**Background**

Makers and users of permanent magnets need to see the whole field of a magnet, not a few probe readings. They need a benchtop cartesian portal scanner that carries a small Hall-array sensor over the magnet and joins the readings into one map. The array is a bought chip that reads a 12.7 mm square at 0.1 mm pitch. The scanner will stand in test rooms and beside production lines, where magnetic dust is common. It is a premium product, and we expect to build 25 a year.

**Goals**

- Map flat magnets up to 260 x 260 mm, 220 mm high and 30 kg.
- Place each reading within 0.05 mm over the whole area.
- Map the full area in less than 10 minutes.
- Read the side of upright rotors up to 120 mm in diameter, to 400 mm above the table. They turn on an optional rotary stage.
- Carry a further probe of 0.3 kg beside the sensor.
- If the sensor comes down on a magnet, stop, and press with no more than 25 N.
- Hold every position when power fails.

**Constraints**

- Room on the bench: 800 mm wide, 1000 mm deep and 1400 mm high, with every axis at its furthest.
- The bench bears 120 kg, magnet included.
- An existing cabinet supplies 48 V DC at up to 960 W, and 24 V. It holds the controls and a safety relay. No mains may enter the scanner.
- The scanner needs its own emergency stop.
- Strong magnets must not upset its switches, and dust must stay out of its guides.
- We are a small precision machine shop. There is no budget for moulds or castings, and one fitter builds each machine.

**Design reasoning**

**What the sensor asks of the machine**

A 260 mm square takes 21 x 21 = 441 tiles of 12.7 mm. Ten minutes leaves 1.36 s for each. At 2 m/s² a step takes 2 x √(0.0127/2) = 0.16 s, so most of the time is left for settling and reading. Speed is easy; position is hard. I give all three linear axes 300 mm of stroke and 150 mm/s.

The worst static load is the 30 kg magnet. The worst error comes from the sensor hanging far below the bridge: at the foot of Z its face is 506 mm under the X screw.

**A fixed bridge and a moving table**

A portal that travels over a fixed table would save depth, but it needs a drive on each side, kept in step, and it shakes the bridge at every tile. I fix the bridge and move the table. That costs depth: 330 mm of table plus 300 mm of stroke fill most of a 695 mm frame.

For Z, a fixed upright guide with a moving carriage would hang in front of the bridge and block tall magnets. Here the carriage stays on the X axis and the whole guide moves, motor included, so everything lifts clear. The price is headroom.

**One linear module, four times**

Belts stretch, and linear motors carry strong magnets of their own. I use ground ball screws, 12 mm with 5 mm lead, turning at 1800 rpm at full speed. Each module has two size 12 rails and four preloaded blocks. The table runs on two modules; only the right one is driven, and the left one is a passive guide set parallel to it.

Sharing one section makes extrusion sensible: four lengths of 490 mm in 25 machines use 49 m a year. The profile and its cover each need a die; neither is a mould, but the price and the smallest order have still to be asked. Rail seats and lips are milled afterwards, and they also locate the end plates, so the screw lies parallel to the rails. The carriage is milled in one piece from the block seats to the load pads.

Two stainless strips, 0.1 mm thick, close the slots. The carriage lifts them 6 mm over a 27 mm ramp, in arcs of about 32 mm radius. The bending stress is 200,000 x 0.05/32 = 310 MPa, so the strip is hardened 420. It is also magnetic, so magnetic tape holds its edges down.

**Thrust, holding and blocks**

Each linear axis has the same 400 W, 48 V servomotor with 1.27 N m. Thrust is 2π x 1.27 x 0.9/0.005 = 1436 N. Y needs about 38 kg x 2 m/s² = 76 N. X moves about 14 kg and needs 28 N. Z lifts about 10 kg and needs 118 N. The motors are far larger than the motion requires. That gives one size of motor and one drive, but a blocked axis can push hard, so the drives' torque limits must be lowered before release.

Each of these motors has a 2 N m brake, which holds 2π x 2/0.005 = 2500 N. Z needs it against about 100 N of weight. X and Y are level, but without a brake a hard push would move them once the power is off.

The table reaches forward from its carriages, because the sensor works in front of the bridge. A 260 mm magnet in the locating corner has its centre 121 mm ahead of the carriages' middle. That moment is 294 N x 0.121 m = 36 N m. Over blocks 64 mm apart, four abreast, it gives 139 N, plus 37 N of direct load: 176 N on a front block. A compact 30 kg block, 135 mm square, is worse in that corner: 220 N falls on the left module, 184 mm ahead, or 220 x 0.184/0.064/2 + 55 = 371 N on a front block. That is still small for blocks rated in kilonewtons. Two ribs, 15 x 42 mm, stiffen the table's overhang.

**A head that turns and gives way**

A NEMA 23 stepper turns the head 90 degrees without gears, between two pins. The probe's 0.3 kg at 76.5 mm needs 0.23 N m. With the head's own parts I estimate 0.31 N m, still to be tested. The motor gives 0.55 N m, and a spring-applied brake holds 0.45 N m.

The camera slides on two 6 mm posts, sprung down against a bar. Each spring gives about 0.54 N/mm, so the pair presses with 10 N at rest and 19 N after the full 8 mm of lift. An inductive switch sees the bar leave and stops all axes.

The head bolts to the slide at five heights, 60 mm apart. With the lowest, a sideways-looking camera reaches 370 mm above the table; with the highest, 610 mm. Only the two lower positions keep a downward-looking camera below the slide's foot. The others are for rotors.

**Plates instead of castings**

The frame is 6061 aluminium plate: 20 mm for base, front and sides, 15 mm for the bridge, 10 mm for the rear. At 25 a year, milling needs no tooling beyond fixtures. Pockets have 12 mm corner radii for a stout cutter and leave 6 mm webs. The joints of base, front, sides and bridge are squared and screwed first, then drilled, reamed and pinned through both plates, so the fitter's setting is kept. The rear plate is only screwed. Brackets are laser-cut sheet, most of them folded.

**Leads, switches and the stop button**

Limit and home switches are inductive, because a magnet would trip reed or Hall types. Two energy chains, 50 x 21 mm inside, carry the leads of the Z slide and the head along the X and Z travel. A junction box on the left gathers eight switches, the emergency stop and keyed sockets for the cabinet, including a motor circuit for the rotary stage. The stop button acts on the safety relay, which cuts the 48 V and drops all four brakes.

**Order of building and service**

Modules are built complete on the bench. Both Y modules are clamped to the base from above, then come the sides, front plate, table, rear plate, bridge with X, Z module, head, box and chains. The base with its modules and sides weighs about 40 kg, so a lone fitter needs a hoist. Ball nuts are greased through a plugged port in the profile, and rails under the lifted strips.

**Check against the brief**

- Magnet size: met. The usable area is 290 x 290 mm, and the camera rises 305 mm above the table.
- 30 kg on the table: met for the blocks; table sag is to be measured.
- 0.05 mm: to be tested. C3 screws help, but at 506 mm below the X screw, 0.05 mm is only 6 µm of side error between blocks 64 mm apart. There is no linear scale, so each machine is calibrated on a reference magnet. That can't take out the screws' growth with heat, which is yet to be worked out.
- Ten minutes: to be tested; stepping alone takes 441 x 0.16 = 71 s.
- Rotors: met from 67 mm above the table upward, so the stage must raise the rotor's foot by that much. With the stage centred between the table's dowels, 143 mm fits in front of the camera, and 400 mm of height needs the head one position up. There reading starts at 127 mm, so the whole span takes two settings of the head.
- Probe of 0.3 kg: met by motor and brake on the estimated torque.
- 25 N: to be tested at full speed. The springs give 19 N, plus the camera's small weight, but only if the drive stops within the 8 mm lift. The switch trips after about 1 mm, and at 2 m/s² the stop takes another 5.6 mm, which leaves some 9 ms for the signal. The drive needs a harder stopping ramp.
- Holding without power: met by brakes, with 2500 N on each linear axis and 0.45 N m on the swivel. On X and Y the brake makes the motor 38 mm longer and 0.4 kg heavier, which the room allows.
- Room: met, at 748 mm wide, 923 mm deep with the table forward, and 1266 mm high with Z raised.
- Bench load: to be weighed. The pieces add up to about 75 kg, as planned, or 105 kg of the allowed 120 kg with the magnet, before the guard is added.
- Supply: met in normal motion, and no mains enters. Even 200 N at 150 mm/s is 30 W an axis, though three motors at their full 400 W would exceed 960 W, so the controls must cap their sum. At 24 V the three linear brakes take 0.5 A each, the swivel's brake 0.25 A and the junction board 0.2 A, 1.95 A in all; only 2 A is planned, so the cabinet's reserve must still be checked.
- Emergency stop: met by the button on the junction box, with two normally closed contacts to the safety relay.
- Magnets and switches: to be tested with the strongest magnets. Inductive types don't take a steady field for a target, but some sit within 60 mm of the magnet.
- Dust: strips and wipers are to be tested.

Three weak spots remain. Sideways collisions are caught only by the drives' following error; the force at which that trips must be set by what the camera's posts bear. The frame is open, so users need a light curtain on the relay. With up to 1915 N behind each linear axis at the drives' limit of 14 A, that can't be left to them: before release the scanner must get a clear guard round its moving parts only, with the stop button outside and a door that acts on the relay by a mechanical switch. It must keep within the room and the 15 kg or so that the bench has left, and its weight is still to be checked. Guarding is therefore missed: how the panels clear the head, table and chains at every end of stroke, how a 30 kg magnet passes the door, and where the door switch sits have still to be worked out, and the model doesn't have this guard yet. The steel of the swivel's brake and motor ends 54 and 39 mm above the sensing face, and its effect on the reading must be calibrated out.

design.py (build123d, millimetres) builds the pieces and their assembly, and ends with product, the parts list, where each made piece names the folder of its shop programs. Its other words: bodies: what moves as one, the first standing still; joins: how the copies of a body hold; joints: a tree, each at 0 in the pose drawn; flexible: thin and springy; stops: copies that meet at the end of a range; loops: pins that close a linkage; couples: gears, screws, belts and cables; springs: their two ends; cables: drawn only; order: each copy with the way it comes from, and how far; show: about six seconds of the product at work; bends: pressed aside as the other moves; carries: the load of its use; yearly: how many are made in a year; spec: the ratings, loads, sizes and flows of such a product; drives: what moves each axis; tools: tool points with their payload; tolerances: datums, sizes and fits that matter, by piece. Part 1 of 4:

FILE: design.py
"""Benchtop a Hall-array camera on three ball-screw axes."""

import math

from build123d import *


# ---------------------------------------------------------------- standard parts
PITCH = {1.6: 0.35, 2.5: 0.45, 3: 0.5, 4: 0.7, 5: 0.8, 6: 1, 10: 1.5}
CORE = {1.6: 1.25, 2.5: 2.05, 3: 2.5, 4: 3.3, 5: 4.2, 6: 5, 10: 8.5}
CLEAR = {1.6: 1.8, 2.5: 2.9, 3: 3.4, 4: 4.5, 5: 5.5, 6: 6.6}
COUNTERBORE = {2.5: 5, 3: 6, 4: 8, 5: 10, 6: 11}
CAP_HEAD = {1.6: 3, 2.5: 4.5, 3: 5.5, 4: 7, 5: 8.5, 6: 10}  # ISO 4762
CAP_KEY = {1.6: 1.5, 2.5: 2, 3: 2.5, 4: 3, 5: 4, 6: 5}
FLAT_KEY = {3: 2, 4: 2.5, 5: 3}
SUNK_HEAD = 2.24  # ISO 10642, times the thread
LEAD_IN = 0.5
PRESS, SLIP = 0.01, 0.02  # reamed under and over the size of an m6 dowel
DOWEL_SLOT = 1.5  # the second seat of a pair of dowels is a slot so much longer than wide
SHEET_T, SHEET_R = 3, 3

# ---------------------------------------------------------------- frame: heights from the underside of the base
FOOT_H, FOOT_D, FOOT_PAD_H, FOOT_CONE_H, FOOT_STUD = 25, 48, 9, 16, 43
FRAME_W, FRAME_D, FRAME_H = 510, 695, 658
BASE_T, FRONT_T, SIDE_T, REAR_T, BRIDGE_T = 20, 20, 20, 10, 15
SIDE_X = 240
REAR_Y = FRAME_D - REAR_T
SILL_H, FRONT_LOW_H, FRONT_LOW_W, FRONT_OPEN_W = 87, 47, 404, 456
UPRIGHT_LEAN, UPRIGHT_R = 7.5, 100
BRIDGE_Y, BRIDGE_LOW = 490, 520
RELIEF_R, RELIEF_OFF = 5.5, 3.5
SIDE_HOLE = (420, 48)  # a grease gun's needle reaches the Y module's port through it
WAIST_Y, WAIST_R = (310, 415), 6
U_W, U_LOW, U_R = 330, 83, 150
TOP_FRONT = 466
X_AXIS_H = 596
LEDGE_H, LEDGE_T, LEDGE_PLAY = 6, 5, 0.5  # the X module rests on it until the dowels take over
Y_AXIS_X, Y_AXIS_Y = 153, 425
SEAT_DEPTH, SEAT_FRONT = 2, 162  # milled seats of the Y modules
POCKET_R, WEB_T = 12, 6  # pockets that lighten base, bridge and table
BRIDGE_POCKETS, BRIDGE_POCKET_W = [(-66, -26), (26, 54)], 440
BASE_POCKETS = [(0, 400, 42, 156), (0, 180, 165, 410)]  # x, width, front, rear
BASE_WINDOW = (180, 420, 665)  # width, front, rear
MODULE_POCKET_W, MODULE_POCKETS = 64, [(175, 275), (295, 415), (435, 555), (575, 665)]  # the modules' walls stand on solid plate
TOE_L, TOE_W, TOE_REACH, TOE_T, TOE_PLAY, TOE_HEEL, TOE_RELIEF, TOE_SCREW = 24, 16, 2, 1.8, 0.3, 3, 0.5, 6  # clamps in the Y modules' grooves
TOE_STATIONS = (-80, 60, 200)
MOTOR_NOTCH_W, MOTOR_NOTCH_H = 112, 78  # the Y drive passes the rear plate
FRAME_BORE, FRAME_THREAD, FRAME_DOWEL, FRAME_DOWEL_L = 7, 14, 6, 30
FEET = [(s * 222, y, 0) for s in (-1, 1) for y in (38, 612)]
FRONT_BASE_SCREWS = [(100 * k, 0, BASE_T / 2) for k in range(-2, 3)]
FRONT_BASE_DOWELS = [(s * 150, 0, BASE_T / 2) for s in (-1, 1)]
SIDE_FRONT_SCREWS, SIDE_FRONT_DOWEL = (38, 68), 53
SIDE_BASE_SCREWS, SIDE_BASE_DOWELS = range(90, 651, 140), (160, 580)
SIDE_REAR_SCREWS = range(80, 601, 130)
SIDE_BRIDGE_SCREWS, SIDE_BRIDGE_DOWEL = (530, 575, 625), 600
SIDE_TOP_SCREWS = (530, 660)
REAR_BASE_SCREWS = [(x, FRAME_D, BASE_T / 2) for x in (-220, -60, 60, 220)]
TRUNK_CLIPS = [(-200, FRAME_D, z) for z in (560, 360, 160)]
SOCKET_PLATE_W, SOCKET_H, SOCKET_TOP, SOCKET_FOOT = 58, 105, 26, 45
SOCKET_SCREWS = [(s * 18, 0, -35) for s in (-1, 1)]  # from the socket's axis
ROTARY_THREAD, ROTARY_D = 25, 36

# ---------------------------------------------------------------- linear module: x along it toward the motor, z up from its base
STROKE, SCREW_LEAD = 300, 5
MOD_L, MOD_W, MOD_H = 490, 94, 36
MOD_FLOOR, MOD_WALL, LIP_H = 7, 6.5, 9
SLOT_Z, SLOT_W, SLOT_DEPTH, SLOT_MOUTH, SLOT_LIP = 22, 6.2, 4.6, 4.2, 1
GROOVE_Z, GROOVE_W, GROOVE_DEPTH = 10, 2, 2.5
MOUNT_ROWS, MOUNT_Y = (25.5, 43, 101, 176), 12.5
MOUNT_DOWELS, MOUNT_GRIP = [(s * 140, 0, 0) for s in (-1, 1)], 6
RAIL_L, RAIL_W, RAIL_H, RAIL_PITCH = 460, 12, 8, 25  # size 12 miniature rail
RAIL_Y, RAIL_Z, RAIL_SEAT_W, RAIL_GRIP = 25, 5, 13, 3.5
RAIL_HOLES = [RAIL_PITCH * k for k in range(-9, 10)]
RAIL_SCREWS = [(x, s * RAIL_Y, RAIL_Z) for s in (-1, 1) for x in RAIL_HOLES]
RAIL_SHOULDER = RAIL_Y - RAIL_W / 2
BLOCK_L, BLOCK_W, BLOCK_LOW, BLOCK_TOP, BLOCK_HOLES, BLOCK_THREAD, BLOCK_X = 45.4, 27, 3, 13, 20, 3.5, 32  # MGN12H
SCREW_Z, SCREW_D, JOURNAL_D, STUB_D = 23, 12, 8, 6
NUT_D, NUT_L, NUT_FLANGE_D, NUT_FLANGE_H, NUT_FLANGE_T, NUT_HOLES = 22, 24, 40, 26, 8, 32
STRIP_L, STRIP_W, STRIP_Y, STRIP_TAB = 508, 19, 29.5, 10
STRIP_T = 0.1  # hardened, magnetic spring strip, for the carriage bends it to and fro at every pass
STRIP_IN, STRIP_OUT = STRIP_Y - STRIP_W / 2, STRIP_Y + STRIP_W / 2
TAPE_L, TAPE_W, TAPE_T = MOD_L - 1, 3, 1  # magnetic tape under both edges of a strip
LIP_Y, TAPE_Z = STRIP_OUT - TAPE_W, MOD_H - TAPE_T
COVER_W, COVER_Z, COVER_EDGE, COVER_TOP, COVER_SCREW_X = 39, 40.5, 1.2, 44.5, 236.5
COVER_WALL, COVER_LEDGE_Y = 1.5, STRIP_IN + TAPE_W
BODY_L, BODY_W, BODY_TOP, WING_T, BELLY_W, BELLY_Z, RIDGE_TOP = 157, 79, 32.5, 8, 22.6, 9, 37
BODY_Z, BLOCK_GRIP, SCREW_WAY, NUT_X, NUT_ROOM = RAIL_Z + BLOCK_TOP, 5, 13, 60, 41
LEG_IN, LEG_OUT = COVER_LEDGE_Y + 1, LIP_Y - 0.5  # the carriage's legs pass through the slots, under the lifted strips
BLOCKS = [(i * BLOCK_X, j * RAIL_Y, RAIL_Z) for j in (-1, 1) for i in (-1, 1)]
BLOCK_SCREWS = [(x + i * BLOCK_HOLES / 2, y + j * BLOCK_HOLES / 2, BODY_Z + BLOCK_GRIP) for x, y, _ in BLOCKS for i in (-1, 1) for j in (-1, 1)]
NUT_SCREWS = [(NUT_X, s * NUT_HOLES / 2, SCREW_Z) for s in (-1, 1)]
SADDLE_L, SADDLE_W, SADDLE_LOW, SADDLE_DECK, SADDLE_TOP = 112, 95, 37, 41, 48
PAD_X, PAD_W, PAD_GRIP = 40, 8, 8
PAD_Y = (SADDLE_W - PAD_W) / 2
FELT_W, FELT_T, FELT_Y, STRIP_RAMP = 7, 1, 28, 27
STRIP_LIFT = SADDLE_DECK + FELT_T - MOD_H
NIPPLE, NIPPLE_D, NIPPLE_L, GREASE_WAY = (50, -LEG_OUT, 30), 4, 5, 2.8  # feeds the ball nut; the rails are greased under the lifted strips
GREASE_PORT = (SIDE_HOLE[0] - Y_AXIS_Y, -MOD_W / 2, NIPPLE[2])
TRIP_L, TRIP_T, TRIP_LOW, TRIP_TOP = 20, 1.5, 17, 47.5  # flags that pass 0.6 off the limit switches
TRIP_SCREWS = [(s * 6, SADDLE_W / 2, 44) for s in (-1, 1)]
CAP_L, CAP_TOP, CAP_RECESS, CAP_GRIP, CAP_GAP = 30, 47.5, 1, 14, 41
CAP_ROOF, CAP_BRIDGE_L, CAP_BRIDGE_Z = 43.5, 8, 45.5
CAP_SCREWS = [(0, s * PAD_Y, 42.5) for s in (-1, 1)]
END_T, END_R, HUMP_W, HUMP_EDGE, HUMP_TOP = 10, 2, 40, 42, 45
END_LOW, THROAT_LOW = 0.2, 0.5  # end plates and housing stand clear of the plate that the profile is screwed to
BOSS_L, BOSS_PLAY, BOSS_LOW, BOSS_PAD_W, BOSS_FOOT_W, END_FILLET = 12, 0.15, MOD_FLOOR + 0.2, 32, 5, 3.5
END_SCREWS = [(END_T, s * 42.5, z) for s in (-1, 1) for z in (4, 31.5)]
BUFFER_SCREWS = [(END_T, s * 24.5, 22) for s in (-1, 1)]
BUFFER_BORE = 3.4  # their heads lie under the face that the coupling housing seats on
END_BORE, BUFFER_D, BUFFER_ROOM, BUFFER_L, SHORT_BUFFER_L, BUFFER_THREAD = 3, 12, 15, 15, 12, 4.5
BUFFER_GIVE = MOD_L / 2 - BOSS_L - (STROKE + BODY_L) / 2  # then the carriage meets the boss, metal on metal
BUFFER_SEAT = BUFFER_L - BUFFER_GIVE
FIXED_D, FIXED_W, FIXED_RING, SHOULDER_D = 22, 7, 12.5, 17  # 708 angular-contact pair
FLOAT_D, FLOAT_W, FLOAT_RING = 16, 5, 10.6  # 688 deep-groove bearing
FLOAT_X, FLOAT_SEAT, JOURNAL_PRESS = 234, 7, 0.005  # pressed on its journal, it slides 1 each way in its H7 seat
SHIM_BORE, SHIM_T = 16, 0.5  # picked at assembly so that the spigot nips the outer rings by 0.02
SPIGOT_L, SPIGOT_PLAY, SPACER_D, SPACER_L, SPACER_PLAY = 2, 0.03, 11.5, 4, 0.1
HOUSING_X = MOD_L / 2 + END_T
FIXED_X = HOUSING_X - SPIGOT_L - SHIM_T - 2 * FIXED_W
LOCKNUT_X, THREAD_END, STUB_END = FIXED_X + 2 * FIXED_W + SPACER_L, 264, 291
HOUSING_L, HOUSING_W, HOUSING_EDGE, THROAT_L, THROAT_W = 70, 70, 2, 20, 64
THROAT_SLOPE, THROAT_SEAM_D, THROAT_SEAM_DEPTH = 30, 3, 1
THROAT_TOP = HOUSING_W / 2 - THROAT_L * math.tan(math.radians(THROAT_SLOPE))
CAVITY_D, CAVITY_FLOOR = 50, 23
HOUSING_SCREWS = [(0, s * y, z) for s in (-1, 1) for y, z in ((13, 15), (15.5, -13))]  # from the screw's axis
COUPLING_X, COUPLING_L, COUPLING_D, COUPLING_HUB, CLAMP_OFF = 24, 40, 32, 12, 11  # from the housing's foot
KEY_HOLE_D = 8
MOTOR_W, MOTOR_L, BRAKE_L, MOTOR_FLANGE_T, MOTOR_CAP_L, MOTOR_CORNER = 72, 130, 38, 8, 40, 10
MOTOR_PILOT, MOTOR_PILOT_L, MOTOR_CIRCLE, MOTOR_SHAFT, MOTOR_SHAFT_L = 60, 2.5, 75, 14, 30  # servo flange with a 75 bolt circle
ROTOR_D, ROTOR_L = 38, 50
PLUG_OFF, PLUG_BACK, PLUG_L, PLUG_D, PLUG_THREAD = 49, 42, 52, 19, 15
MOTOR_SCREWS = [(i * MOTOR_CIRCLE / math.sqrt(8), j * MOTOR_CIRCLE / math.sqrt(8)) for i in (-1, 1) for j in (-1, 1)]
SWITCH_L, OVERRUN, Z_FOOT_OVERRUN = 24, 3, 0.3  # inductive, so that the samples' field can't trip them; they slide in their slots
SLOT_COVER_L, SLOT_COVER_T, SLOT_COVER_BARB, SLOT_COVER_GAP = 325, 0.5, 0.3, 2  # keeps the far switch's lead in its slot, all along the flag's way

# ---------------------------------------------------------------- where the axes stand, from the middle of their strokes
X_POSE, Y_POSE, Z_POSE = -70, 145, -75.5  # at the foot of Z the camera stands 2 over the table on the buffers, and 0.5 on the metal stop

# ---------------------------------------------------------------- table: from the middle of its carriages
TABLE_W, TABLE_T, TABLE_FRONT, TABLE_REAR, TABLE_EAR_X, TABLE_EAR_Y = 376, 22, -280, 50, 216, -225
TABLE_SKIN, TABLE_CORNER, TABLE_FILLET = 8, 2, 7
TABLE_LUG_X, TABLE_LUG_FRONT = -203, -56  # a low lug on the passive guide's outer pad
TABLE_POCKETS = [(0, 68, -268, 38), (-113, 114, -268, -70), (117, 122, -268, -70)]  # x, width, front, rear
TABLE_PITCH = 50
TABLE_GRID = [(TABLE_PITCH * (i + 0.5), -TABLE_PITCH * (j + 0.5) - 20, TABLE_T) for i in range(-3, 3) for j in range(5) if j or -3 < i < 2]
TABLE_DOWELS = [(0, y, TABLE_T) for y in (-220, -20)]  # for the rotary stage
RIB_X, RIB_T, RIB_FRONT, RIB_REAR, RIB_NOSE, RIB_H, RIB_SLOPE = 45, 15, -240, 40, 25, 42, 28
RIB_SCREWS = range(-220, 21, 80)
FENCE_CORNER, FENCE_L, FENCE_W, FENCE_FRONT_W, FENCE_RELIEF = (-184, -278), 100, 40, 27, 6  # a 290 square in its corner lies within the camera's reach
FENCE_T = 1  # the camera passes over it at the foot of Z
FENCE_SCREWS = [(8, y, 0) for y in (12, 50, 88)]  # outside the camera's reach

# ---------------------------------------------------------------- X carriage: from the middle of its saddle's face
ADAPTER_T, X_ADAPTER_W, X_ADAPTER_H, Z_ADAPTER_W, Z_ADAPTER_LOW, Z_ADAPTER_TOP = 14, 128, 124, 138, -65, 91
Z_SADDLE_Z = 1.5
CROSS_SCREWS = [(i * 59, -ADAPTER_T, j * 43) for i in (-1, 1) for j in (-1, 1)]
CROSS_DOWELS = [(s * 59, -ADAPTER_T, -s * 56) for s in (-1, 1)]
FACE_Y = -2 * ADAPTER_T
ARM_SCREWS = [(-59, FACE_Y, z) for z in (-20, 20)]
ARM_X, ARM_TOP, ARM_FRONT, ARM_WEB_Y, ARM_RIB_Y = -103, 181, -158, -83, -44
ARM_STEPS = (145, 127, 40, 33)
ARM_INNER, ARM_TOP_X, ARM_SHOULDER = -52, -80, 32
ARM_TIE_HOLES = [(ARM_X, y, z) for y in (-61, -47) for z in (163, 117, 73)]
YOKE_SCREWS = [(57, FACE_Y, z) for z in (55, 83)]
YOKE_INNER, YOKE_X, YOKE_LOW, YOKE_TOP, YOKE_WEB_Y, YOKE_BRIDGE, YOKE_STEP_X, YOKE_END, YOKE_FOOT = 49, 77, 48.5, 130, -2, 89, 30, -60, 69
YOKE_T = 4

# ---------------------------------------------------------------- energy chains, 50 x 21 inside
LINK_PITCH, LINK_H, LINK_W, LINK_CHEEK, LINK_BAR, LINK_BAR_T, LINK_PIN, LINK_PLAY = 33, 27, 62, 2.8, 11, 2.5, 8, 0.2
LINK_SWING, LINK_BACK = 30, 0.5
CHAIN_BEND = [6] + [24] * 7 + [6]
CHAIN_SPAN = LINK_PITCH * sum(math.sin(math.radians(sum(CHAIN_BEND[:k]))) for k in range(1, len(CHAIN_BEND)))
X_TURNS, Z_TURNS = [0] * 3 + CHAIN_BEND + [0] * 4, [0] * 5 + CHAIN_BEND + [0] * 4
END_PIECE_L, END_PIECE_SCREW, END_PIECE_HOLES, END_PIECE_SEAT = 30, 21, 36, 14
COMB_L, COMB_PITCH = 8, 10  # teeth that the cables are tied to
Z_CHAIN_Y, Z_CHAIN_Z, X_CHAIN_Y, X_CHAIN_PIN_X = -122, 185, 38, -26  # from the X carriage
X_CHAIN_Z = FRAME_H + SHEET_T - X_AXIS_H + LINK_W / 2 + 0.5
ANCHOR_W, ANCHOR_FOOT, ANCHOR_H = 36, 30, 60
ANCHOR_SCREWS = [(s * 10, -22, 0) for s in (-1, 1)]
CLINCH_D, CLINCH_SHANK, CLINCH_BODY, CLINCH_H = 5.4, 0.9, 7.9, 2  # M4 self-clinching nuts under the top plate

# ---------------------------------------------------------------- Z slide: from the middle of its module's base
Z_PLATE_W, Z_PLATE_T, Z_PLATE_TOP = 90, 10, 268
Z_PLATE_BORE = 4.4  # the screws' heads lie under the face that the head seats on
HEAD_PITCH, HEAD_HOLES_X, HEAD_ROW, HEAD_POSITIONS, HEAD_DOWEL_UP = 60, 30, -150, 5, 10
ANGLE_SCREWS = [(x, -Z_PLATE_T, 256) for x in (-11, 11)]
ANGLE_LEFT, ANGLE_LOW, ANGLE_TOP, ANGLE_FIN_TOP, ANGLE_FRONT = -19, 243, 269, 281, -76
RIGHT_CLIPS = [(Z_PLATE_W / 2, -Z_PLATE_T / 2, z) for z in (150, -10, -90)]  # those beside a raised head are unscrewed
LEFT_CLIPS = [(-Z_PLATE_W / 2, -Z_PLATE_T / 2, z) for z in (175, -100)]
INLINES, INLINE_D, INLINE_L = [(69, 10, -124), (60, 18, -124), (70, 22, -124)], 9, 40  # connectors in the leads of home switch, collision switch and brake
CLIP_OFF, CLIP_BASE, CLIP_D, TRUNK_CLIP_D = 9, 2, 10, 30

# ---------------------------------------------------------------- head: from its swivel axis
SWIVEL_Y, SWIVEL_Z, SWIVEL_RANGE = -63, -278, (0, 90)
BACK_T, BACK_LOW, BACK_TOP = 10, -14, 145
BACK_Y = -SWIVEL_Y - Z_PLATE_T - BACK_T
HEAD_SCREWS = [(s * HEAD_HOLES_X, BACK_Y, HEAD_ROW - SWIVEL_Z - k * HEAD_PITCH) for s in (-1, 1) for k in (0, 1)]
HEAD_DOWELS = [(s * HEAD_HOLES_X, BACK_Y, HEAD_ROW - SWIVEL_Z + HEAD_DOWEL_UP) for s in (-1, 1)]
CHEEK_T, MOTOR_CHEEK_T = 12, 6
CHEEK_RELIEF = 0.5  # a rebate where the cheek laps the Z plate's edge, so that the dowels alone place the head
CHEEK_OUTLINE = [(56, 143), (17, 143), (-39, 76), (-39, -37), (12, -37), (56, -10)]
MOTOR_CHEEK_OUTLINE = [(53, 38), (-6, 38), (-38, 6), (-38, -6), (-6, -38), (6, -38), (53, -14)]
CHEEK_SCREWS = [(0, BACK_Y + BACK_T / 2, z) for z in (0, 35, 98)]
MOTOR_CHEEK_SCREWS = [(0, BACK_Y + BACK_T / 2, z) for z in (1, 12, 23)]
CHEEK_DOWELS, MOTOR_CHEEK_DOWELS = ([(0, BACK_Y + BACK_T / 2, z) for z in zs] for zs in ((12, 115), (-9, 33)))
SHELF_LEFT, SHELF_FRONT, SHELF_Z, SHELF_T = -18, -37, 45, 10
SHELF_SCREWS = [(0, y, SHELF_Z + SHELF_T / 2) for y in (-28, 10)]
STEPPER_W, STEPPER_CORNER, STEPPER_CAP, STEPPER_L, STEPPER_FLANGE_T = 56.4, 5, 13, 45, 5
STEPPER_HOLES, STEPPER_PILOT, STEPPER_SHAFT, STEPPER_SHAFT_L, STEPPER_FLAT = 47.14, 38.1, 6.35, 24, 2.7  # NEMA 23
STEPPER_PILOT_PLAY = 0.03
STEPPER_SCREWS = [(0, STEPPER_HOLES / math.sqrt(2) * i, STEPPER_HOLES / math.sqrt(2) * j) for i, j in ((1, 0), (0, 1), (-1, 0), (0, -1))]
SWIVEL_BRAKE_D, SWIVEL_BRAKE_L, SWIVEL_BRAKE_CIRCLE, SWIVEL_BRAKE_GRIP, BRAKE_DISC_D = 44, 14, 36, 11, 28  # on the cheek's inner face
SWIVEL_BRAKE_SCREWS = [(0, SWIVEL_BRAKE_CIRCLE / 2 * math.cos(math.radians(a)), SWIVEL_BRAKE_CIRCLE / 2 * math.sin(math.radians(a))) for a in (30, 150, 270)]
HUB_W, HUB_FRONT, HUB_REAR, HUB_LOW, HUB_TOP, HUB_BORE_L = 89, -27, 19, -17, 19, 19
HUB_RIGHT = HUB_W / 2 - SWIVEL_BRAKE_L
HEAD_PLATE_T, HEAD_PLATE_LOW, HEAD_PLATE_TOP, STATION_PITCH = 10, -39, 23, 25
STATIONS = [STATION_PITCH * k for k in (-1, 0, 1)]
HUB_SCREW_Z, HOLDER_DOWEL_Z, HOLDER_SCREW_Z, PROBE_SCREW_Z, SET_SCREW_X = 11, -20, -27, -47, -31
HUB_DOWELS, HUB_DOWEL_DEPTH = [(x, HUB_FRONT, 0) for x in (-18, 24)], 6
HOLDER_W, HOLDER_T, HOLDER_LOW, HOLDER_FOOT, HOLDER_REAR = 22, 12, -52.5, 10, -3
HOLDER_SLOT, HOLDER_SLOT_TRAVEL, HOLDER_SLOT_DEPTH = (0, HUB_FRONT, HOLDER_DOWEL_Z + 2), 5, 5
PIVOT_D, PIVOT_SEAT_L, PIVOT_L, PIVOT_PRESS, PIVOT_THREAD, PIVOT_FLAT = 10, 12, 42, 0.04, 8, 4.5
PIVOT_X, PIVOT_FLAT_FROM = HUB_RIGHT - PIVOT_SEAT_L, PIVOT_SEAT_L + LEAD_IN
PIVOT_SHOULDER = Z_PLATE_W / 2 + CHEEK_T - FLOAT_W - PIVOT_X
STOP_PIN_D, STOP_PIN_OUT, STOP_PIN_DEPTHS = 5, 4, (CHEEK_T, 6)  # the head stands on the first pin with the camera down
STOP_PINS = [(0, HUB_FRONT + STOP_PIN_D / 2, -30), (0, HEAD_PLATE_TOP + STOP_PIN_D / 2, HEAD_PLATE_T / 2 - HUB_FRONT)]
FLAG_T, FLAG_L, FLAG_W = 2, 13.5, 10  # its tip is an arc about the pivot and passes 0.5 off the home switch
HOME_SWITCH, HOME_SWITCH_W, HOME_SWITCH_L = (0, 18, -14), 8, 26
CHEEK_CLIP = (0, 23, 18)

# ---------------------------------------------------------------- camera: from the middle of its sensing face
CUBE, CUBE_R, CUBE_WALL, CUBE_ROOF, CAMERA_Y = 24, 2, 2, 3.5, 11
RIM_T, RIM_WINDOW, RIM_NOTCH_D, CAMERA_BOARD_T, CHIP_W, CHIP_T = 2, 17, 4, 1, 16, 1.8
CUBE_SCREWS = [(i * 10, j * 10, RIM_T) for i in (-1, 1) for j in (-1, 1)]
CUBE_BOSS_R, CUBE_INSIDE_R = 2.2, 2.1
CUBE_MOUNTS = [(0, s * 6, CUBE) for s in (-1, 1)]
CUBE_DOWELS, CUBE_DOWEL_DEPTH = [(s * 7.5, 3, CUBE) for s in (-1, 1)], 2.5  # off centre, so that it fits one way only
CUBE_PLUG_D, CUBE_PLUG_L, CUBE_PLUG_NUT_L = 6.5, 20, 6
USB_PLUG, LAMP_PLUG, BOARD_PLUG_H = (0, 7), (-3.5, -7), 3  # JST SH
CUBE_SOCKET, CUBE_LAMP = (CUBE / 2, 0, 16.5), (CUBE / 2, 0, 9.5)

# ---------------------------------------------------------------- sprung camera seat: from the swivel axis
SEAT_W, SEAT_T, SEAT_LIFT = 46, 8, 8  # the drive stops within 5 of the switch's trip
POST_D, POST_PLAY, POST_FOOT_D, POST_PRESS, POST_EDGE, POST_THREAD, POST_WAY, POST_SLOT_DEPTH = 6, 0.03, 8, 0.04, 0.3, 6.5, 8.5, 7
POSTS = [(s * 16, CAMERA_Y, HOLDER_LOW) for s in (1, -1)]  # the first runs in a reamed hole, the second in a slot
POST_L, POST_SHOULDER = HUB_TOP - HOLDER_LOW, HUB_LOW - SEAT_LIFT - HOLDER_LOW
SPRING_D, SPRING_WIRE, SPRING_COILS, SPRING_FREE = 10.2, 0.8, 8, 37  # the pair presses with 10 N at rest and 19 N lifted
SPRING_L = HUB_LOW - HOLDER_LOW - SEAT_T
BAR_L, BAR_W, BAR_T = 44, 12, 3
TOUCH_D, TOUCH_L, TOUCH_GAP, TOUCH_SCREW = 4, 25, 0.4, (0, HUB_REAR, 10)  # the collision switch loses the bar as the camera lifts

# ---------------------------------------------------------------- junction box: from the front right corner of its floor
BOX_Y, BOX_Z, BOX_W, BOX_L, BOX_H, BOX_T, BOX_LIP, BOX_GAP = 85, 3, 100, 600, 52, 2, 6, 0.3
BOX_SCREWS = [(0, y, FOOT_H + BASE_T / 2 - BOX_Z) for y in (45, 175, 385, 535)]
BOX_POSTS = [(-BOX_W / 2, 15, 0), (-12, 290, 0), (-12, 575, 0)]
STOP_BUTTON, STOP_THREAD, STOP_D = (-64, 65, BOX_H), 22, 40
BOX_BOARD, BOX_BOARD_W, BOX_BOARD_L, BOX_BOARD_T, BOARD_POST_H, STANDOFF_D = (-52, 185, 0), 60, 130, 1.6, 8, 4.2
BOX_BOARD_R, BOX_BOARD_HOLE_D = 2, 3.2
BOX_BOARD_HOLES = [(i * 25, j * 60, 0) for i in (-1, 1) for j in (-1, 1)] + [(-9, j * 20, 0) for j in (-1, 1)]
SENSOR_TERMINALS = [(20, 45 - 13 * k, BOX_BOARD_T) for k in range(8)]
STOP_TERMINAL, OUT_TERMINAL = (-5, -56, BOX_BOARD_T), (-20, 20, BOX_BOARD_T)
POWER_THREAD, SIGNAL_THREAD = 20, 16
MOTOR_KEYS = {"Z motor socket": 0, "X motor socket": 80, "Y motor socket": 120, "Rotary motor socket": 200}  # each takes its own plug only
POWER_SOCKETS = [(-BOX_W, 530 - 40 * k, 32) for k in range(4)]
SIGNAL_SOCKETS = [(-BOX_W, 370 - 35 * k, 32) for k in range(3)]
ENTRY, ENTRY_W, ENTRY_H, ENTRY_T, ENTRY_RIM = (-BOX_W / 2 - 3, BOX_L, 25), 66, 30, 6, 7
ENTRY_SCREWS = [(s * 37, 0, 0) for s in (-1, 1)]
MOTOR_CABLE, STEPPER_CABLE, USB_CABLE, SENSOR_CABLE = 9, 5, 4, 2.5
ENTRY_WAYS = [(-10 + 12 * k, 7, MOTOR_CABLE) for k in range(4)] + [(-26, -7, STEPPER_CABLE), (-18, -7, USB_CABLE)] + [(-11 + 5 * k, -7, SENSOR_CABLE) for k in range(9)]

RIGHT, LEFT, REAR, FRONT, UP, DOWN = (1, 0, 0), (-1, 0, 0), (0, 1, 0), (0, -1, 0), (0, 0, 1), (0, 0, -1)
STANDING, HANGING = (Align.CENTER, Align.CENTER, Align.MIN), (Align.CENTER, Align.CENTER, Align.MAX)


# ================================================================ features
def at(points, x=None, y=None, z=None):
    """The same pattern on another face."""
    return [tuple(old if new is None else new for old, new in zip(p, (x, y, z))) for p in points]


def moved(points, by):
    return [tuple(Vector(p) + Vector(by)) for p in points]


def spots(points, way):
    return [Location(Plane(origin=p, z_dir=way)) for p in points]


def slab(xs, ys, zs, mode=Mode.ADD):
    with Locations((sum(xs) / 2, sum(ys) / 2, sum(zs) / 2)):
        Box(abs(xs[1] - xs[0]), abs(ys[1] - ys[0]), abs(zs[1] - zs[0]), mode=mode)


def panel(xs, ys, radius=0, mode=Mode.ADD):
    with Locations((sum(xs) / 2, sum(ys) / 2)):
        size = abs(xs[1] - xs[0]), abs(ys[1] - ys[0])
        RectangleRounded(*size, radius, mode=mode) if radius else Rectangle(*size, mode=mode)


def both(half):
    return -half, half


def moved_span(span, by):
    return span[0] + by, span[1] + by


def corners(sketch, points):
    return [v for v in sketch.vertices() if any(math.dist((v.X, v.Y), p) < 0.01 for p in points)]


def boss(points, way, d, height):
    with Locations(*spots(points, way)):
        Cylinder(d / 2, height, align=STANDING)


def drilled(points, way, d, depth):
    """Holes in the face that looks along way."""
    with Locations(*spots(points, way)):
        Cylinder(d / 2, depth, align=HANGING, mode=Mode.SUBTRACT)


def pressed(points, way, d, depth):
    """Holes that grip their dowels."""
    drilled(points, way, d - PRESS, depth)


def slipped(points, way, d, depth):
    """Holes that slide onto dowels."""
    drilled(points, way, d + SLIP, depth)


def slotted(point, way, along, width, travel, depth):
    with BuildSketch(Plane(point, x_dir=along, z_dir=way)) as slot:
        SlotCenterToCenter(travel, width)
    extrude(slot.sketch, amount=-depth, mode=Mode.SUBTRACT)


def located(pair, way, d, depth):
    """A hole, and a slot that points at it, slide onto a pair of dowels."""
    slipped(pair[:1], way, d, depth)
    slotted(pair[1], way, Vector(pair[1]) - Vector(pair[0]), d + SLIP, DOWEL_SLOT, depth)


def pinned(points, way, passed):
    """Holes for the frame's dowels, which have passed through a plate so thick."""
    pressed(points, way, FRAME_DOWEL, FRAME_DOWEL_L - passed + 1)


def coned(points, way, d, mouth):
    with Locations(*spots(points, way)):
        Cone(d / 2, mouth / 2, (mouth - d) / 2, align=HANGING, mode=Mode.SUBTRACT)


def seat(points, way, d, depth):
    drilled(points, way, d, depth)
    coned(points, way, d, d + 2 * LEAD_IN)


def tapped(points, way, d, depth):
    """Blind threads; the core hole goes three pitches deeper."""
    drilled(points, way, d, depth)
    drilled(points, way, CORE[d], depth + 3 * PITCH[d])


def counterbored(points, way, d, depth, bore):
    drilled(points, way, CLEAR[d], depth)
    drilled(points, way, COUNTERBORE[d], bore)


def countersunk(points, way, d, depth):
    drilled(points, way, CLEAR[d], depth)
    coned(points, way, CLEAR[d], SUNK_HEAD * d)


def hexagon(plane, across, height, mode=Mode.ADD):
    with BuildSketch(plane) as outline:
        RegularPolygon(across / 2, 6, major_radius=False)
    extrude(outline.sketch, amount=height, mode=mode)


def folded(plane, xs, ys, length, t=SHEET_T, r=SHEET_R):
    """Sheet folded round a rectangle; the legs that a piece doesn't have are trimmed off."""
    with BuildSketch(plane) as section:
        panel(xs, ys, r + t)
        panel((xs[0] + t, xs[1] - t), (ys[0] + t, ys[1] - t), r, Mode.SUBTRACT)
    extrude(section.sketch, amount=length)


def on_sides(ys_zs):
    return [(s * SIDE_X, y, z) for s in (-1, 1) for y, z in ys_zs]


def mount_holes(rows=MOUNT_ROWS):
    """Screws into a module's floor, along and across it."""
    return [(i * row, j * MOUNT_Y) for row in rows for i in (-1, 1) for j in (-1, 1)]


def pad_holes():
    return [(i * PAD_X, j * PAD_Y) for i in (-1, 1) for j in (-1, 1)]


def pad_dowels():
    return [(0, s * PAD_Y) for s in (-1, 1)]


def buffer_length(axis, side):
    """The foot of Z has short, hard buffers, so that the slide stops on metal before the camera reaches the table."""
    return SHORT_BUFFER_L if (axis, side) == ("z", 1) else BUFFER_L


def stroke_end(axis, side):
    return side * (STROKE / 2 + BUFFER_L - buffer_length(axis, side))


def switch_x(axis, side):
    return stroke_end(axis, side) + side * (TRIP_L / 2 - (Z_FOOT_OVERRUN if (axis, side) == ("z", 1) else OVERRUN))


FRONT_SCREWS = FRONT_BASE_SCREWS + on_sides([(0, z) for z in SIDE_FRONT_SCREWS])
FRONT_DOWELS = FRONT_BASE_DOWELS + on_sides([(0, SIDE_FRONT_DOWEL)])
BASE_SCREWS, BASE_DOWELS = on_sides([(y, 0) for y in SIDE_BASE_SCREWS]), on_sides([(y, 0) for y in SIDE_BASE_DOWELS])
REAR_SCREWS = REAR_BASE_SCREWS + on_sides([(FRAME_D, z) for z in SIDE_REAR_SCREWS])
BRIDGE_SCREWS, BRIDGE_DOWELS = on_sides([(0, z - X_AXIS_H) for z in SIDE_BRIDGE_SCREWS]), on_sides([(0, SIDE_BRIDGE_DOWEL - X_AXIS_H)])
TOP_SCREWS = on_sides([(y - BRIDGE_Y, SHEET_T) for y in SIDE_TOP_SCREWS])
SEAT_Z = BASE_T - SEAT_DEPTH
TOE_TOP = GROOVE_Z - GROOVE_W / 2 + TOE_T
TOES = [(s * Y_AXIS_X + side * MOD_W / 2, Y_AXIS_Y + u, side) for s in (-1, 1) for side in (-1, 1) for u in TOE_STATIONS]
Y_SCREWS = [(x + side * TOE_SCREW, y, BASE_T) for x, y, side in TOES]
Y_DOWELS = [(Y_AXIS_X, Y_AXIS_Y + u, SEAT_Z) for u, _, _ in MOUNT_DOWELS]  # the passive guide is set parallel to the driven module
X_SCREWS = [(u, BRIDGE_T, v) for u, v in mount_holes(MOUNT_ROWS[1::2])]
Z_SCREWS = [(v, -Z_PLATE_T, u) for u, v in mount_holes()]
Z_DOWELS = [(0, 0, u) for u, _, _ in MOUNT_DOWELS]
TABLE_SCREWS = [(s * Y_AXIS_X + v, u, TABLE_T) for s in (-1, 1) for u, v in pad_holes()]
TABLE_PINS = [(Y_AXIS_X + v, u, 0) for u, v in pad_dowels()]
TABLE_RIB_SCREWS = [(s * RIB_X, y, TABLE_T) for s in (-1, 1) for y in RIB_SCREWS]
X_PAD_SCREWS, X_PAD_DOWELS = [(u, -ADAPTER_T, v) for u, v in pad_holes()], [(u, 0, v) for u, v in pad_dowels()]
Z_PAD_SCREWS, Z_PAD_DOWELS = [(v, -ADAPTER_T, Z_SADDLE_Z + u) for u, v in pad_holes()], [(v, FACE_Y, Z_SADDLE_Z + u) for u, v in pad_dowels()]
HEAD_ROWS = [HEAD_ROW + k * HEAD_PITCH for k in range(HEAD_POSITIONS)]
HEAD_SEATS = [[(s * HEAD_HOLES_X, -Z_PLATE_T, z + HEAD_DOWEL_UP) for s in (-1, 1)] for z in HEAD_ROWS]
DOWEL_DEPTH = 7  # of the seats of 4 x 12 dowels
SLIDE_OFF = (0, FACE_Y - SADDLE_TOP, Z_SADDLE_Z + Z_POSE)
Z_CHAIN_X = ARM_X - END_PIECE_SEAT
ARM_CHAIN_SCREWS = [(ARM_X, Z_CHAIN_Y + s * END_PIECE_HOLES / 2, Z_CHAIN_Z - END_PIECE_SCREW) for s in (-1, 1)]
ANGLE_X = Z_CHAIN_X + CHAIN_SPAN - END_PIECE_SEAT
ANGLE_CHAIN_SCREWS = [(ANGLE_X, y - SLIDE_OFF[1], z + LINK_PITCH - SLIDE_OFF[2]) for _, y, z in ARM_CHAIN_SCREWS]
YOKE_Y = X_CHAIN_Y - END_PIECE_SEAT
YOKE_CHAIN_SCREWS = [(X_CHAIN_PIN_X - END_PIECE_SCREW, YOKE_Y, X_CHAIN_Z + s * END_PIECE_HOLES / 2) for s in (-1, 1)]
ANCHOR_CHAIN_SCREWS = [(0, 0, z + X_AXIS_H - FRAME_H - SHEET_T) for _, _, z in YOKE_CHAIN_SCREWS]
ANCHOR = (X_POSE + X_CHAIN_PIN_X + LINK_PITCH - END_PIECE_SCREW, YOKE_Y + CHAIN_SPAN - SADDLE_TOP, SHEET_T)  # on the top plate


# ================================================================ frame
def make_base_plate():
    with BuildPart() as plate:
        with BuildSketch():
            panel(both(FRAME_W / 2), (FRONT_T, REAR_Y))
            for s in (-1, 1):
                panel((s * (SIDE_X + SIDE_T / 2), s * FRAME_W), WAIST_Y, WAIST_R, Mode.SUBTRACT)  # round corners
        extrude(amount=BASE_T)
        with BuildSketch(Plane.XY.offset(SEAT_Z)):
            for s in (-1, 1):
                panel(moved_span(both(MOD_W / 2 + 1), s * Y_AXIS_X), (SEAT_FRONT, FRAME_D + POCKET_R), POCKET_R)
        extrude(amount=SEAT_DEPTH, mode=Mode.SUBTRACT)
        with BuildSketch():
            for x, width, *ys in BASE_POCKETS:
                panel(moved_span(both(width / 2), x), ys, POCKET_R)
        extrude(amount=BASE_T - WEB_T, mode=Mode.SUBTRACT)
        with BuildSketch():
            for s in (-1, 1):
                for ys in MODULE_POCKETS:
                    panel(moved_span(both(MODULE_POCKET_W / 2), s * Y_AXIS_X), ys, POCKET_R)
        extrude(amount=SEAT_Z - WEB_T, mode=Mode.SUBTRACT)
        with BuildSketch():
            panel(both(BASE_WINDOW[0] / 2), BASE_WINDOW[1:], POCKET_R)
        extrude(amount=BASE_T, mode=Mode.SUBTRACT)
        tapped(Y_SCREWS, UP, 5, 13)
        pressed(Y_DOWELS, UP, 5, 6)
        drilled(FEET, DOWN, 10, BASE_T)
        counterbored(BASE_SCREWS, DOWN, 6, BASE_T, FRAME_BORE)
        pressed(BASE_DOWELS, DOWN, FRAME_DOWEL, BASE_T)
        tapped(at(FRONT_BASE_SCREWS, y=FRONT_T), FRONT, 6, FRAME_THREAD)
        pinned(at(FRONT_BASE_DOWELS, y=FRONT_T), FRONT, FRONT_T)
        tapped(at(REAR_BASE_SCREWS, y=REAR_Y), REAR, 6, FRAME_THREAD)
        tapped(moved(BOX_SCREWS, (-FRAME_W / 2, BOX_Y, BOX_Z - FOOT_H)), LEFT, 4, 10)
    return plate.part


def make_side_plate():
    knee = (BRIDGE_Y - (BRIDGE_LOW - SILL_H) * math.tan(math.radians(UPRIGHT_LEAN)), SILL_H)
    notch = BRIDGE_Y + BRIDGE_T
    with BuildPart() as plate:
        with BuildSketch(Plane.YZ) as outline:
            Polygon((FRONT_T, BASE_T), (REAR_Y, BASE_T), (REAR_Y, FRAME_H), (notch, FRAME_H), (notch, BRIDGE_LOW), (BRIDGE_Y, BRIDGE_LOW), knee, (FRONT_T, SILL_H), align=None)
            fillet(corners(outline, [knee]), UPRIGHT_R)
            with Locations((notch - RELIEF_OFF, BRIDGE_LOW + RELIEF_OFF)):
                Circle(RELIEF_R, mode=Mode.SUBTRACT)
        extrude(amount=SIDE_T / 2, both=True)
        drilled([(SIDE_T / 2, *SIDE_HOLE)], RIGHT, CLEAR[5], SIDE_T)
        tapped([(0, FRONT_T, z) for z in SIDE_FRONT_SCREWS], FRONT, 6, FRAME_THREAD)
        pinned([(0, FRONT_T, SIDE_FRONT_DOWEL)], FRONT, FRONT_T)
        tapped([(0, y, BASE_T) for y in SIDE_BASE_SCREWS], DOWN, 6, FRAME_THREAD)
        pinned([(0, y, BASE_T) for y in SIDE_BASE_DOWELS], DOWN, BASE_T)
        tapped([(0, REAR_Y, z) for z in SIDE_REAR_SCREWS], REAR, 6, FRAME_THREAD)
        tapped([(0, notch, z) for z in SIDE_BRIDGE_SCREWS], FRONT, 6, FRAME_THREAD)
        pinned([(0, notch, SIDE_BRIDGE_DOWEL)], FRONT, BRIDGE_T)
        tapped([(0, y, FRAME_H) for y in SIDE_TOP_SCREWS], UP, 3, 9)
    return plate.part


def make_front_plate():
    low = [(s * FRONT_LOW_W / 2, FRONT_LOW_H) for s in (1, -1)]
    with BuildPart() as plate:
        with BuildSketch(Plane.XZ) as outline:
            Polygon((-FRAME_W / 2, 0), (FRAME_W / 2, 0), (FRAME_W / 2, SILL_H), (FRONT_OPEN_W / 2, SILL_H), *low, (-FRONT_OPEN_W / 2, SILL_H), (-FRAME_W / 2, SILL_H), align=None)
            fillet(corners(outline, low), WAIST_R)
        extrude(amount=-FRONT_T)
        counterbored(FRONT_SCREWS, FRONT, 6, FRONT_T, FRAME_BORE)
        pressed(FRONT_DOWELS, FRONT, FRAME_DOWEL, FRONT_T)
    return plate.part


def make_rear_plate():
    with BuildPart() as plate:
        with BuildSketch(Plane.XZ):
            panel(both(FRAME_W / 2), (0, FRAME_H))
            panel(both(U_W / 2), (U_LOW, FRAME_H + 2 * U_R), U_R, Mode.SUBTRACT)
            panel(moved_span(both(MOTOR_NOTCH_W / 2), Y_AXIS_X), both(MOTOR_NOTCH_H), WAIST_R, Mode.SUBTRACT)
        extrude(amount=REAR_T)
        drilled(at(REAR_SCREWS, y=0), REAR, CLEAR[6], REAR_T)
        drilled(moved(SOCKET_SCREWS, (0, 0, SOCKET_H)), REAR, 4, REAR_T)
        drilled(at(TRUNK_CLIPS, y=0), REAR, 3, REAR_T)
    return plate.part


def make_bridge_plate():
    with BuildPart() as plate:
        slab(both(FRAME_W / 2), (0, BRIDGE_T), (BRIDGE_LOW - X_AXIS_H, FRAME_H - X_AXIS_H))
        slab(both(FRAME_W / 2), (-LEDGE_T, 0), (-MOD_W / 2 - LEDGE_H, -MOD_W / 2 - LEDGE_PLAY))
        counterbored(BRIDGE_SCREWS, FRONT, 6, BRIDGE_T, FRAME_BORE)
        pressed(BRIDGE_DOWELS, FRONT, FRAME_DOWEL, BRIDGE_T)
        counterbored(X_SCREWS, REAR, 4, BRIDGE_T, BRIDGE_T - MOUNT_GRIP)
        pressed(MOUNT_DOWELS, FRONT, 5, 7)
        with BuildSketch(Plane.XZ.offset(-WEB_T)):
            for zs in BRIDGE_POCKETS:
                panel(both(BRIDGE_POCKET_W / 2), zs, POCKET_R)
        extrude(amount=-BRIDGE_T, mode=Mode.SUBTRACT)
    return plate.part


def make_top_plate():
    with BuildPart() as plate:
        with BuildSketch():
            panel(both(FRAME_W / 2), (TOP_FRONT - BRIDGE_Y, FRAME_D - BRIDGE_Y), 2)
        extrude(amount=SHEET_T)
        countersunk(TOP_SCREWS, UP, 3, SHEET_T)  # flush, for the chain slides over them
        drilled(moved(ANCHOR_SCREWS, ANCHOR), UP, CLINCH_D, SHEET_T)
    return plate.part


def make_toe_clamp():
    """From the module's side and underside; it stands on its heel and presses its toe into the groove."""
    with BuildPart() as clamp:
        slab((TOE_PLAY, TOE_W), both(TOE_L / 2), (SEAT_DEPTH + TOE_RELIEF, TOE_TOP))
        slab((TOE_W - TOE_HEEL, TOE_W), both(TOE_L / 2), (SEAT_DEPTH, TOE_TOP))
        slab((-TOE_REACH, TOE_W), both(TOE_L / 2), (TOE_TOP - TOE_T, TOE_TOP))
        drilled([(TOE_SCREW, 0, TOE_TOP)], UP, CLEAR[5], TOE_TOP)
    return clamp.part


def make_socket_bracket():
    with BuildPart() as bracket:
        with BuildSketch(Plane.XZ):
            panel(both(SOCKET_PLATE_W / 2), (-SOCKET_FOOT, SOCKET_TOP), 2)
            Circle(ROTARY_THREAD / 2 + 0.2, mode=Mode.SUBTRACT)
        extrude(amount=-SHEET_T)
        drilled(SOCKET_SCREWS, FRONT, CLEAR[4], SHEET_T)
    return bracket.part


def make_chain_anchor():
    with BuildPart() as angle:
        folded(Plane.YZ.offset(-ANCHOR_W / 2), (-2 * ANCHOR_FOOT, 0), (0, 2 * ANCHOR_H), ANCHOR_W)
        slab(both(ANCHOR_W), (-ANCHOR_FOOT, 0), (0, ANCHOR_H), Mode.INTERSECT)
        drilled(ANCHOR_SCREWS, DOWN, CLEAR[4], SHEET_T)
        drilled(ANCHOR_CHAIN_SCREWS, REAR, CLEAR[4], SHEET_T)
    return angle.part


# ================================================================ junction box
def make_box_floor():
    with BuildPart() as floor:
        folded(Plane.XZ.offset(BOX_LIP), (-2 * BOX_W, 0), (0, 2 * BOX_H), -BOX_L - BOX_LIP, BOX_T, BOX_T)
        slab((-BOX_W - BOX_LIP, 0), (-BOX_LIP, BOX_L), (0, BOX_H - BOX_T), Mode.INTERSECT)
        slab((-3 * BOX_T, 0), (-BOX_LIP, 0), (0, BOX_H), Mode.SUBTRACT)
        drilled(BOX_SCREWS, RIGHT, CLEAR[4], BOX_T)
        drilled(BOX_POSTS, DOWN, CLEAR[4], BOX_T)
        drilled(moved(BOX_BOARD_HOLES, BOX_BOARD), DOWN, STANDOFF_D, BOX_T)
    return floor.part


def make_box_lid():
    bend, wall_end = 2 * BOX_T, -3 * BOX_T
    with BuildPart() as lid:
        folded(Plane.XZ.offset(-bend), (-BOX_W, BOX_W), (-BOX_H, BOX_H), 2 * bend - BOX_L, BOX_T, BOX_T)
        folded(Plane.YZ.offset(bend - BOX_W), (0, BOX_L), (-BOX_H, BOX_H), BOX_W - bend, BOX_T, BOX_T)
        slab((-BOX_W, 0), (0, BOX_L), (BOX_T, BOX_H), Mode.INTERSECT)
        for ys in ((0, BOX_T), (BOX_L - BOX_T, BOX_L)):
            slab((-BOX_W + 1, bend - BOX_W), ys, (BOX_T, BOX_H - bend))
        for ys in ((0, bend), (BOX_L - bend, BOX_L)):
            slab((wall_end + BOX_T - BOX_GAP, 0), ys, (0, BOX_H), Mode.SUBTRACT)
        drilled(at(BOX_POSTS, z=BOX_H), UP, CLEAR[4], BOX_T)
        drilled([STOP_BUTTON], UP, STOP_THREAD + 0.4, BOX_T)
        drilled(POWER_SOCKETS, LEFT, POWER_THREAD + 0.4, BOX_T)
        drilled(SIGNAL_SOCKETS, LEFT, SIGNAL_THREAD + 0.4, BOX_T)
        with BuildSketch(Plane(ENTRY, x_dir=RIGHT, z_dir=FRONT)):
            RectangleRounded(ENTRY_W + 0.4, ENTRY_H + 0.4, 3)
        extrude(amount=BOX_T, mode=Mode.SUBTRACT)
        drilled(moved(ENTRY_SCREWS, ENTRY), REAR, CLEAR[3], BOX_T)
    return lid.part


def make_junction_board():
    with BuildPart() as board:
        with BuildSketch():
            RectangleRounded(BOX_BOARD_W, BOX_BOARD_L, BOX_BOARD_R)
        extrude(amount=BOX_BOARD_T)
        drilled(BOX_BOARD_HOLES, DOWN, BOX_BOARD_HOLE_D, BOX_BOARD_T)
    return board.part

# ================================================================ linear module
def module_section(stock=0):
    """The extruded section; stock stays on the rail seats and between the lips."""
    half = MOD_W / 2
    with BuildSketch() as section:
        panel(both(half), (0, MOD_H), 1)
        panel(both(half - MOD_WALL), (MOD_FLOOR, MOD_H - LIP_H), 0.5, Mode.SUBTRACT)
        panel(both(LIP_Y - stock), (MOD_FLOOR, MOD_H), mode=Mode.SUBTRACT)
        panel(both(STRIP_OUT), (TAPE_Z, MOD_H), mode=Mode.SUBTRACT)
        for s in (-1, 1):
            panel((s * (RAIL_SHOULDER + stock), s * (RAIL_SHOULDER + RAIL_SEAT_W - stock)), (RAIL_Z + stock, MOD_FLOOR), mode=Mode.SUBTRACT)
            panel((s * (half - SLOT_DEPTH), s * (half - SLOT_LIP)), moved_span(both(SLOT_W / 2), SLOT_Z), 0.4, Mode.SUBTRACT)
            panel((s * (half - SLOT_LIP), s * half), moved_span(both(SLOT_MOUTH / 2), SLOT_Z), mode=Mode.SUBTRACT)
            panel(moved_span(both(GROOVE_DEPTH), s * half), moved_span(both(GROOVE_W / 2), GROOVE_Z), 0.4, Mode.SUBTRACT)
    return section.sketch


def make_module_profile():
    with BuildPart() as profile:
        extrude(Plane.YZ * module_section(), amount=MOD_L / 2, both=True)
        drilled(RAIL_SCREWS, UP, 3, RAIL_Z)
        drilled([(u, v, 0) for u, v in mount_holes()], DOWN, 4, MOD_FLOOR)
        located(MOUNT_DOWELS, DOWN, 5, MOD_FLOOR)
        drilled([GREASE_PORT], FRONT, 4, MOD_W / 2 - LIP_Y)
        for s in (-1, 1):
            tapped(at(END_SCREWS, x=s * MOD_L / 2), (s, 0, 0), 3, 10)
    return profile.part


def cover_section():
    half = COVER_W / 2
    with BuildSketch() as section:
        with BuildLine():
            Polyline((-half, COVER_Z + COVER_EDGE), (-half, COVER_Z), (half, COVER_Z), (half, COVER_Z + COVER_EDGE))
            ThreePointArc((half, COVER_Z + COVER_EDGE), (0, COVER_TOP), (-half, COVER_Z + COVER_EDGE))
        make_face()
        for s in (-1, 1):
            panel((s * (half - COVER_WALL), s * half), (TAPE_Z, COVER_Z))
            panel((s * (half - COVER_WALL), s * COVER_LEDGE_Y), (TAPE_Z - COVER_WALL, TAPE_Z))
        fillet(section.vertices(), 0.4)
    return section.sketch


def make_module_cover():
    with BuildPart() as cover:
        extrude(Plane.YZ * cover_section(), amount=MOD_L / 2 - 0.4, both=True)
        countersunk([(s * COVER_SCREW_X, 0, COVER_TOP) for s in (-1, 1)], UP, 3, COVER_TOP - COVER_Z)
    return cover.part


def make_carriage_body():
    """One piece from the guide blocks' seats to the pads that carry the load."""
    ends, saddle = both(BODY_L / 2), both(SADDLE_L / 2)
    with BuildPart() as body:
        slab(ends, both(BODY_W / 2), (BODY_Z, BODY_Z + WING_T))
        slab(ends, both(LEG_OUT), (BODY_Z, BODY_TOP))
        slab(ends, both(BELLY_W / 2), (BELLY_Z, RIDGE_TOP))
        for s in (-1, 1):
            slab(saddle, (s * LEG_IN, s * LEG_OUT), (BODY_TOP, SADDLE_DECK))
            slab(saddle, (s * LEG_IN, s * SADDLE_W / 2), (SADDLE_LOW, SADDLE_DECK))
            slab(saddle, moved_span(both(PAD_W / 2), s * PAD_Y), (SADDLE_LOW, SADDLE_TOP))
            slab((s * NUT_X, s * BODY_L), both(NUT_ROOM / 2), (0, SADDLE_TOP), Mode.SUBTRACT)
        drilled([(NUT_X, 0, SCREW_Z)], RIGHT, SCREW_WAY, 2 * NUT_X)
        seat([(NUT_X, 0, SCREW_Z)], RIGHT, NUT_D, NUT_L + 1)
        tapped(NUT_SCREWS, RIGHT, 4, 10)
        counterbored(at(BLOCK_SCREWS, z=SADDLE_DECK), UP, 3, SADDLE_DECK - BODY_Z, SADDLE_DECK - BODY_Z - BLOCK_GRIP)
        drilled([(u, v, SADDLE_TOP) for u, v in pad_holes()], UP, 4, SADDLE_TOP - SADDLE_LOW)
        pressed([(u, v, SADDLE_TOP) for u, v in pad_dowels()], UP, 4, DOWEL_DEPTH)
        for s in (-1, 1):
            tapped(at(CAP_SCREWS, x=s * SADDLE_L / 2), (s, 0, 0), 2.5, 7.5)
            drilled(at(TRIP_SCREWS, y=s * SADDLE_W / 2), (0, s, 0), 3, PAD_W)
        pressed([NIPPLE], FRONT, NIPPLE_D, NIPPLE_L + 1)
        drilled([NIPPLE], FRONT, GREASE_WAY, LEG_OUT)
    return body.part


def make_switch_flag():
    with BuildPart() as flag:
        with BuildSketch(Plane.XZ):
            panel(both(TRIP_L / 2), (TRIP_LOW, TRIP_TOP), 2)
        extrude(amount=-TRIP_T)
        drilled(at(TRIP_SCREWS, y=0), FRONT, CLEAR[3], TRIP_T)
    return flag.part


def make_wiper_cap():
    """It roofs the ramps of both strips; its noses wipe them and lay them back on their tapes."""
    with BuildPart() as cap:
        slab((0, CAP_L), both(SADDLE_W / 2), (SADDLE_LOW, CAP_TOP))
        slab((STRIP_RAMP, CAP_L), both(STRIP_OUT), (MOD_H + STRIP_T, CAP_TOP))
        with BuildSketch():
            panel((-CAP_L, STRIP_RAMP), both(SADDLE_W / 2 - PAD_W), END_FILLET)
        extrude(amount=CAP_ROOF, mode=Mode.SUBTRACT)
        slab((0, CAP_L), both(CAP_GAP / 2), (0, CAP_BRIDGE_Z), Mode.SUBTRACT)
        with BuildSketch():
            panel((CAP_BRIDGE_L, 2 * CAP_L), both(CAP_GAP / 2), END_FILLET)
        extrude(amount=CAP_TOP, mode=Mode.SUBTRACT)
        for s in (-1, 1):
            slab((0, CAP_L), moved_span(both(STRIP_W / 2 - 3), s * STRIP_Y), (CAP_TOP - CAP_RECESS, CAP_TOP), Mode.SUBTRACT)
        counterbored(at(CAP_SCREWS, x=CAP_L), RIGHT, 2.5, CAP_L, CAP_L - CAP_GRIP)
    return cap.part


def end_plate_blank():
    """The plate, with a boss that carries the cover; it is screwed down with its feet on the profile's rail seats and one flank against a lip."""
    half, flank = MOD_W / 2, BOSS_LOW - RAIL_Z
    feet = [s * (RAIL_SHOULDER + RAIL_SEAT_W / 2) for s in (-1, 1)]
    with BuildPart() as plate:
        with BuildSketch(Plane.YZ) as outline:
            panel(both(half), (END_LOW, MOD_H), END_R)
            with BuildLine():
                Polyline((-HUMP_W / 2, HUMP_EDGE), (-HUMP_W / 2, MOD_H), (HUMP_W / 2, MOD_H), (HUMP_W / 2, HUMP_EDGE))
                ThreePointArc((HUMP_W / 2, HUMP_EDGE), (0, HUMP_TOP), (-HUMP_W / 2, HUMP_EDGE))
            make_face()
            fillet(corners(outline, [(s * HUMP_W / 2, HUMP_EDGE) for s in (-1, 1)]), END_R)
            fillet(corners(outline, [(s * HUMP_W / 2, MOD_H) for s in (-1, 1)]), END_FILLET)
        extrude(amount=END_T)
        with BuildSketch(Plane.YZ) as pad:
            panel((BOSS_PLAY - LIP_Y, LIP_Y), (BOSS_LOW, BODY_TOP), END_R)
            panel(both(BOSS_PAD_W / 2), (BODY_TOP, COVER_Z))
            with Locations(*[(y, BOSS_LOW) for y in feet]):
                Trapezoid(BOSS_FOOT_W + 2 * flank, flank, 45, rotation=180, align=(Align.CENTER, Align.MIN))
            roots = [(y + s * (BOSS_FOOT_W / 2 + flank), BOSS_LOW) for y in feet for s in (-1, 1)]
            fillet(corners(pad, roots + [(s * BOSS_PAD_W / 2, BODY_TOP) for s in (-1, 1)]), END_FILLET)
        extrude(amount=-BOSS_L)
        counterbored(END_SCREWS, RIGHT, 3, END_T, END_BORE)
        counterbored(BUFFER_SCREWS, RIGHT, 3, END_T + BOSS_L, BUFFER_BORE)
        drilled(at(BUFFER_SCREWS, x=-BOSS_L), LEFT, BUFFER_ROOM, BUFFER_SEAT)
        tapped([(END_T / 2, s * STRIP_Y, MOD_H) for s in (-1, 1)], UP, 3, 7)
        tapped([(COVER_SCREW_X - MOD_L / 2, 0, COVER_Z)], UP, 3, 5)
    return plate.part


def make_end_plate():
    with BuildPart() as plate:
        add(end_plate_blank())
        seat([(-BOSS_L, 0, SCREW_Z)], LEFT, FLOAT_D, FLOAT_SEAT)
        drilled([(-BOSS_L, 0, SCREW_Z)], LEFT, SCREW_WAY, FLOAT_SEAT + 3)
    return plate.part


def make_bearing_plate():
    with BuildPart() as plate:
        add(end_plate_blank())
        seat([(END_T, 0, SCREW_Z)], RIGHT, FIXED_D, HOUSING_X - FIXED_X)
        drilled([(END_T, 0, SCREW_Z)], RIGHT, SHOULDER_D, END_T + BOSS_L)
        tapped(moved(HOUSING_SCREWS, (END_T, 0, SCREW_Z)), RIGHT, 4, 8.5)
    return plate.part
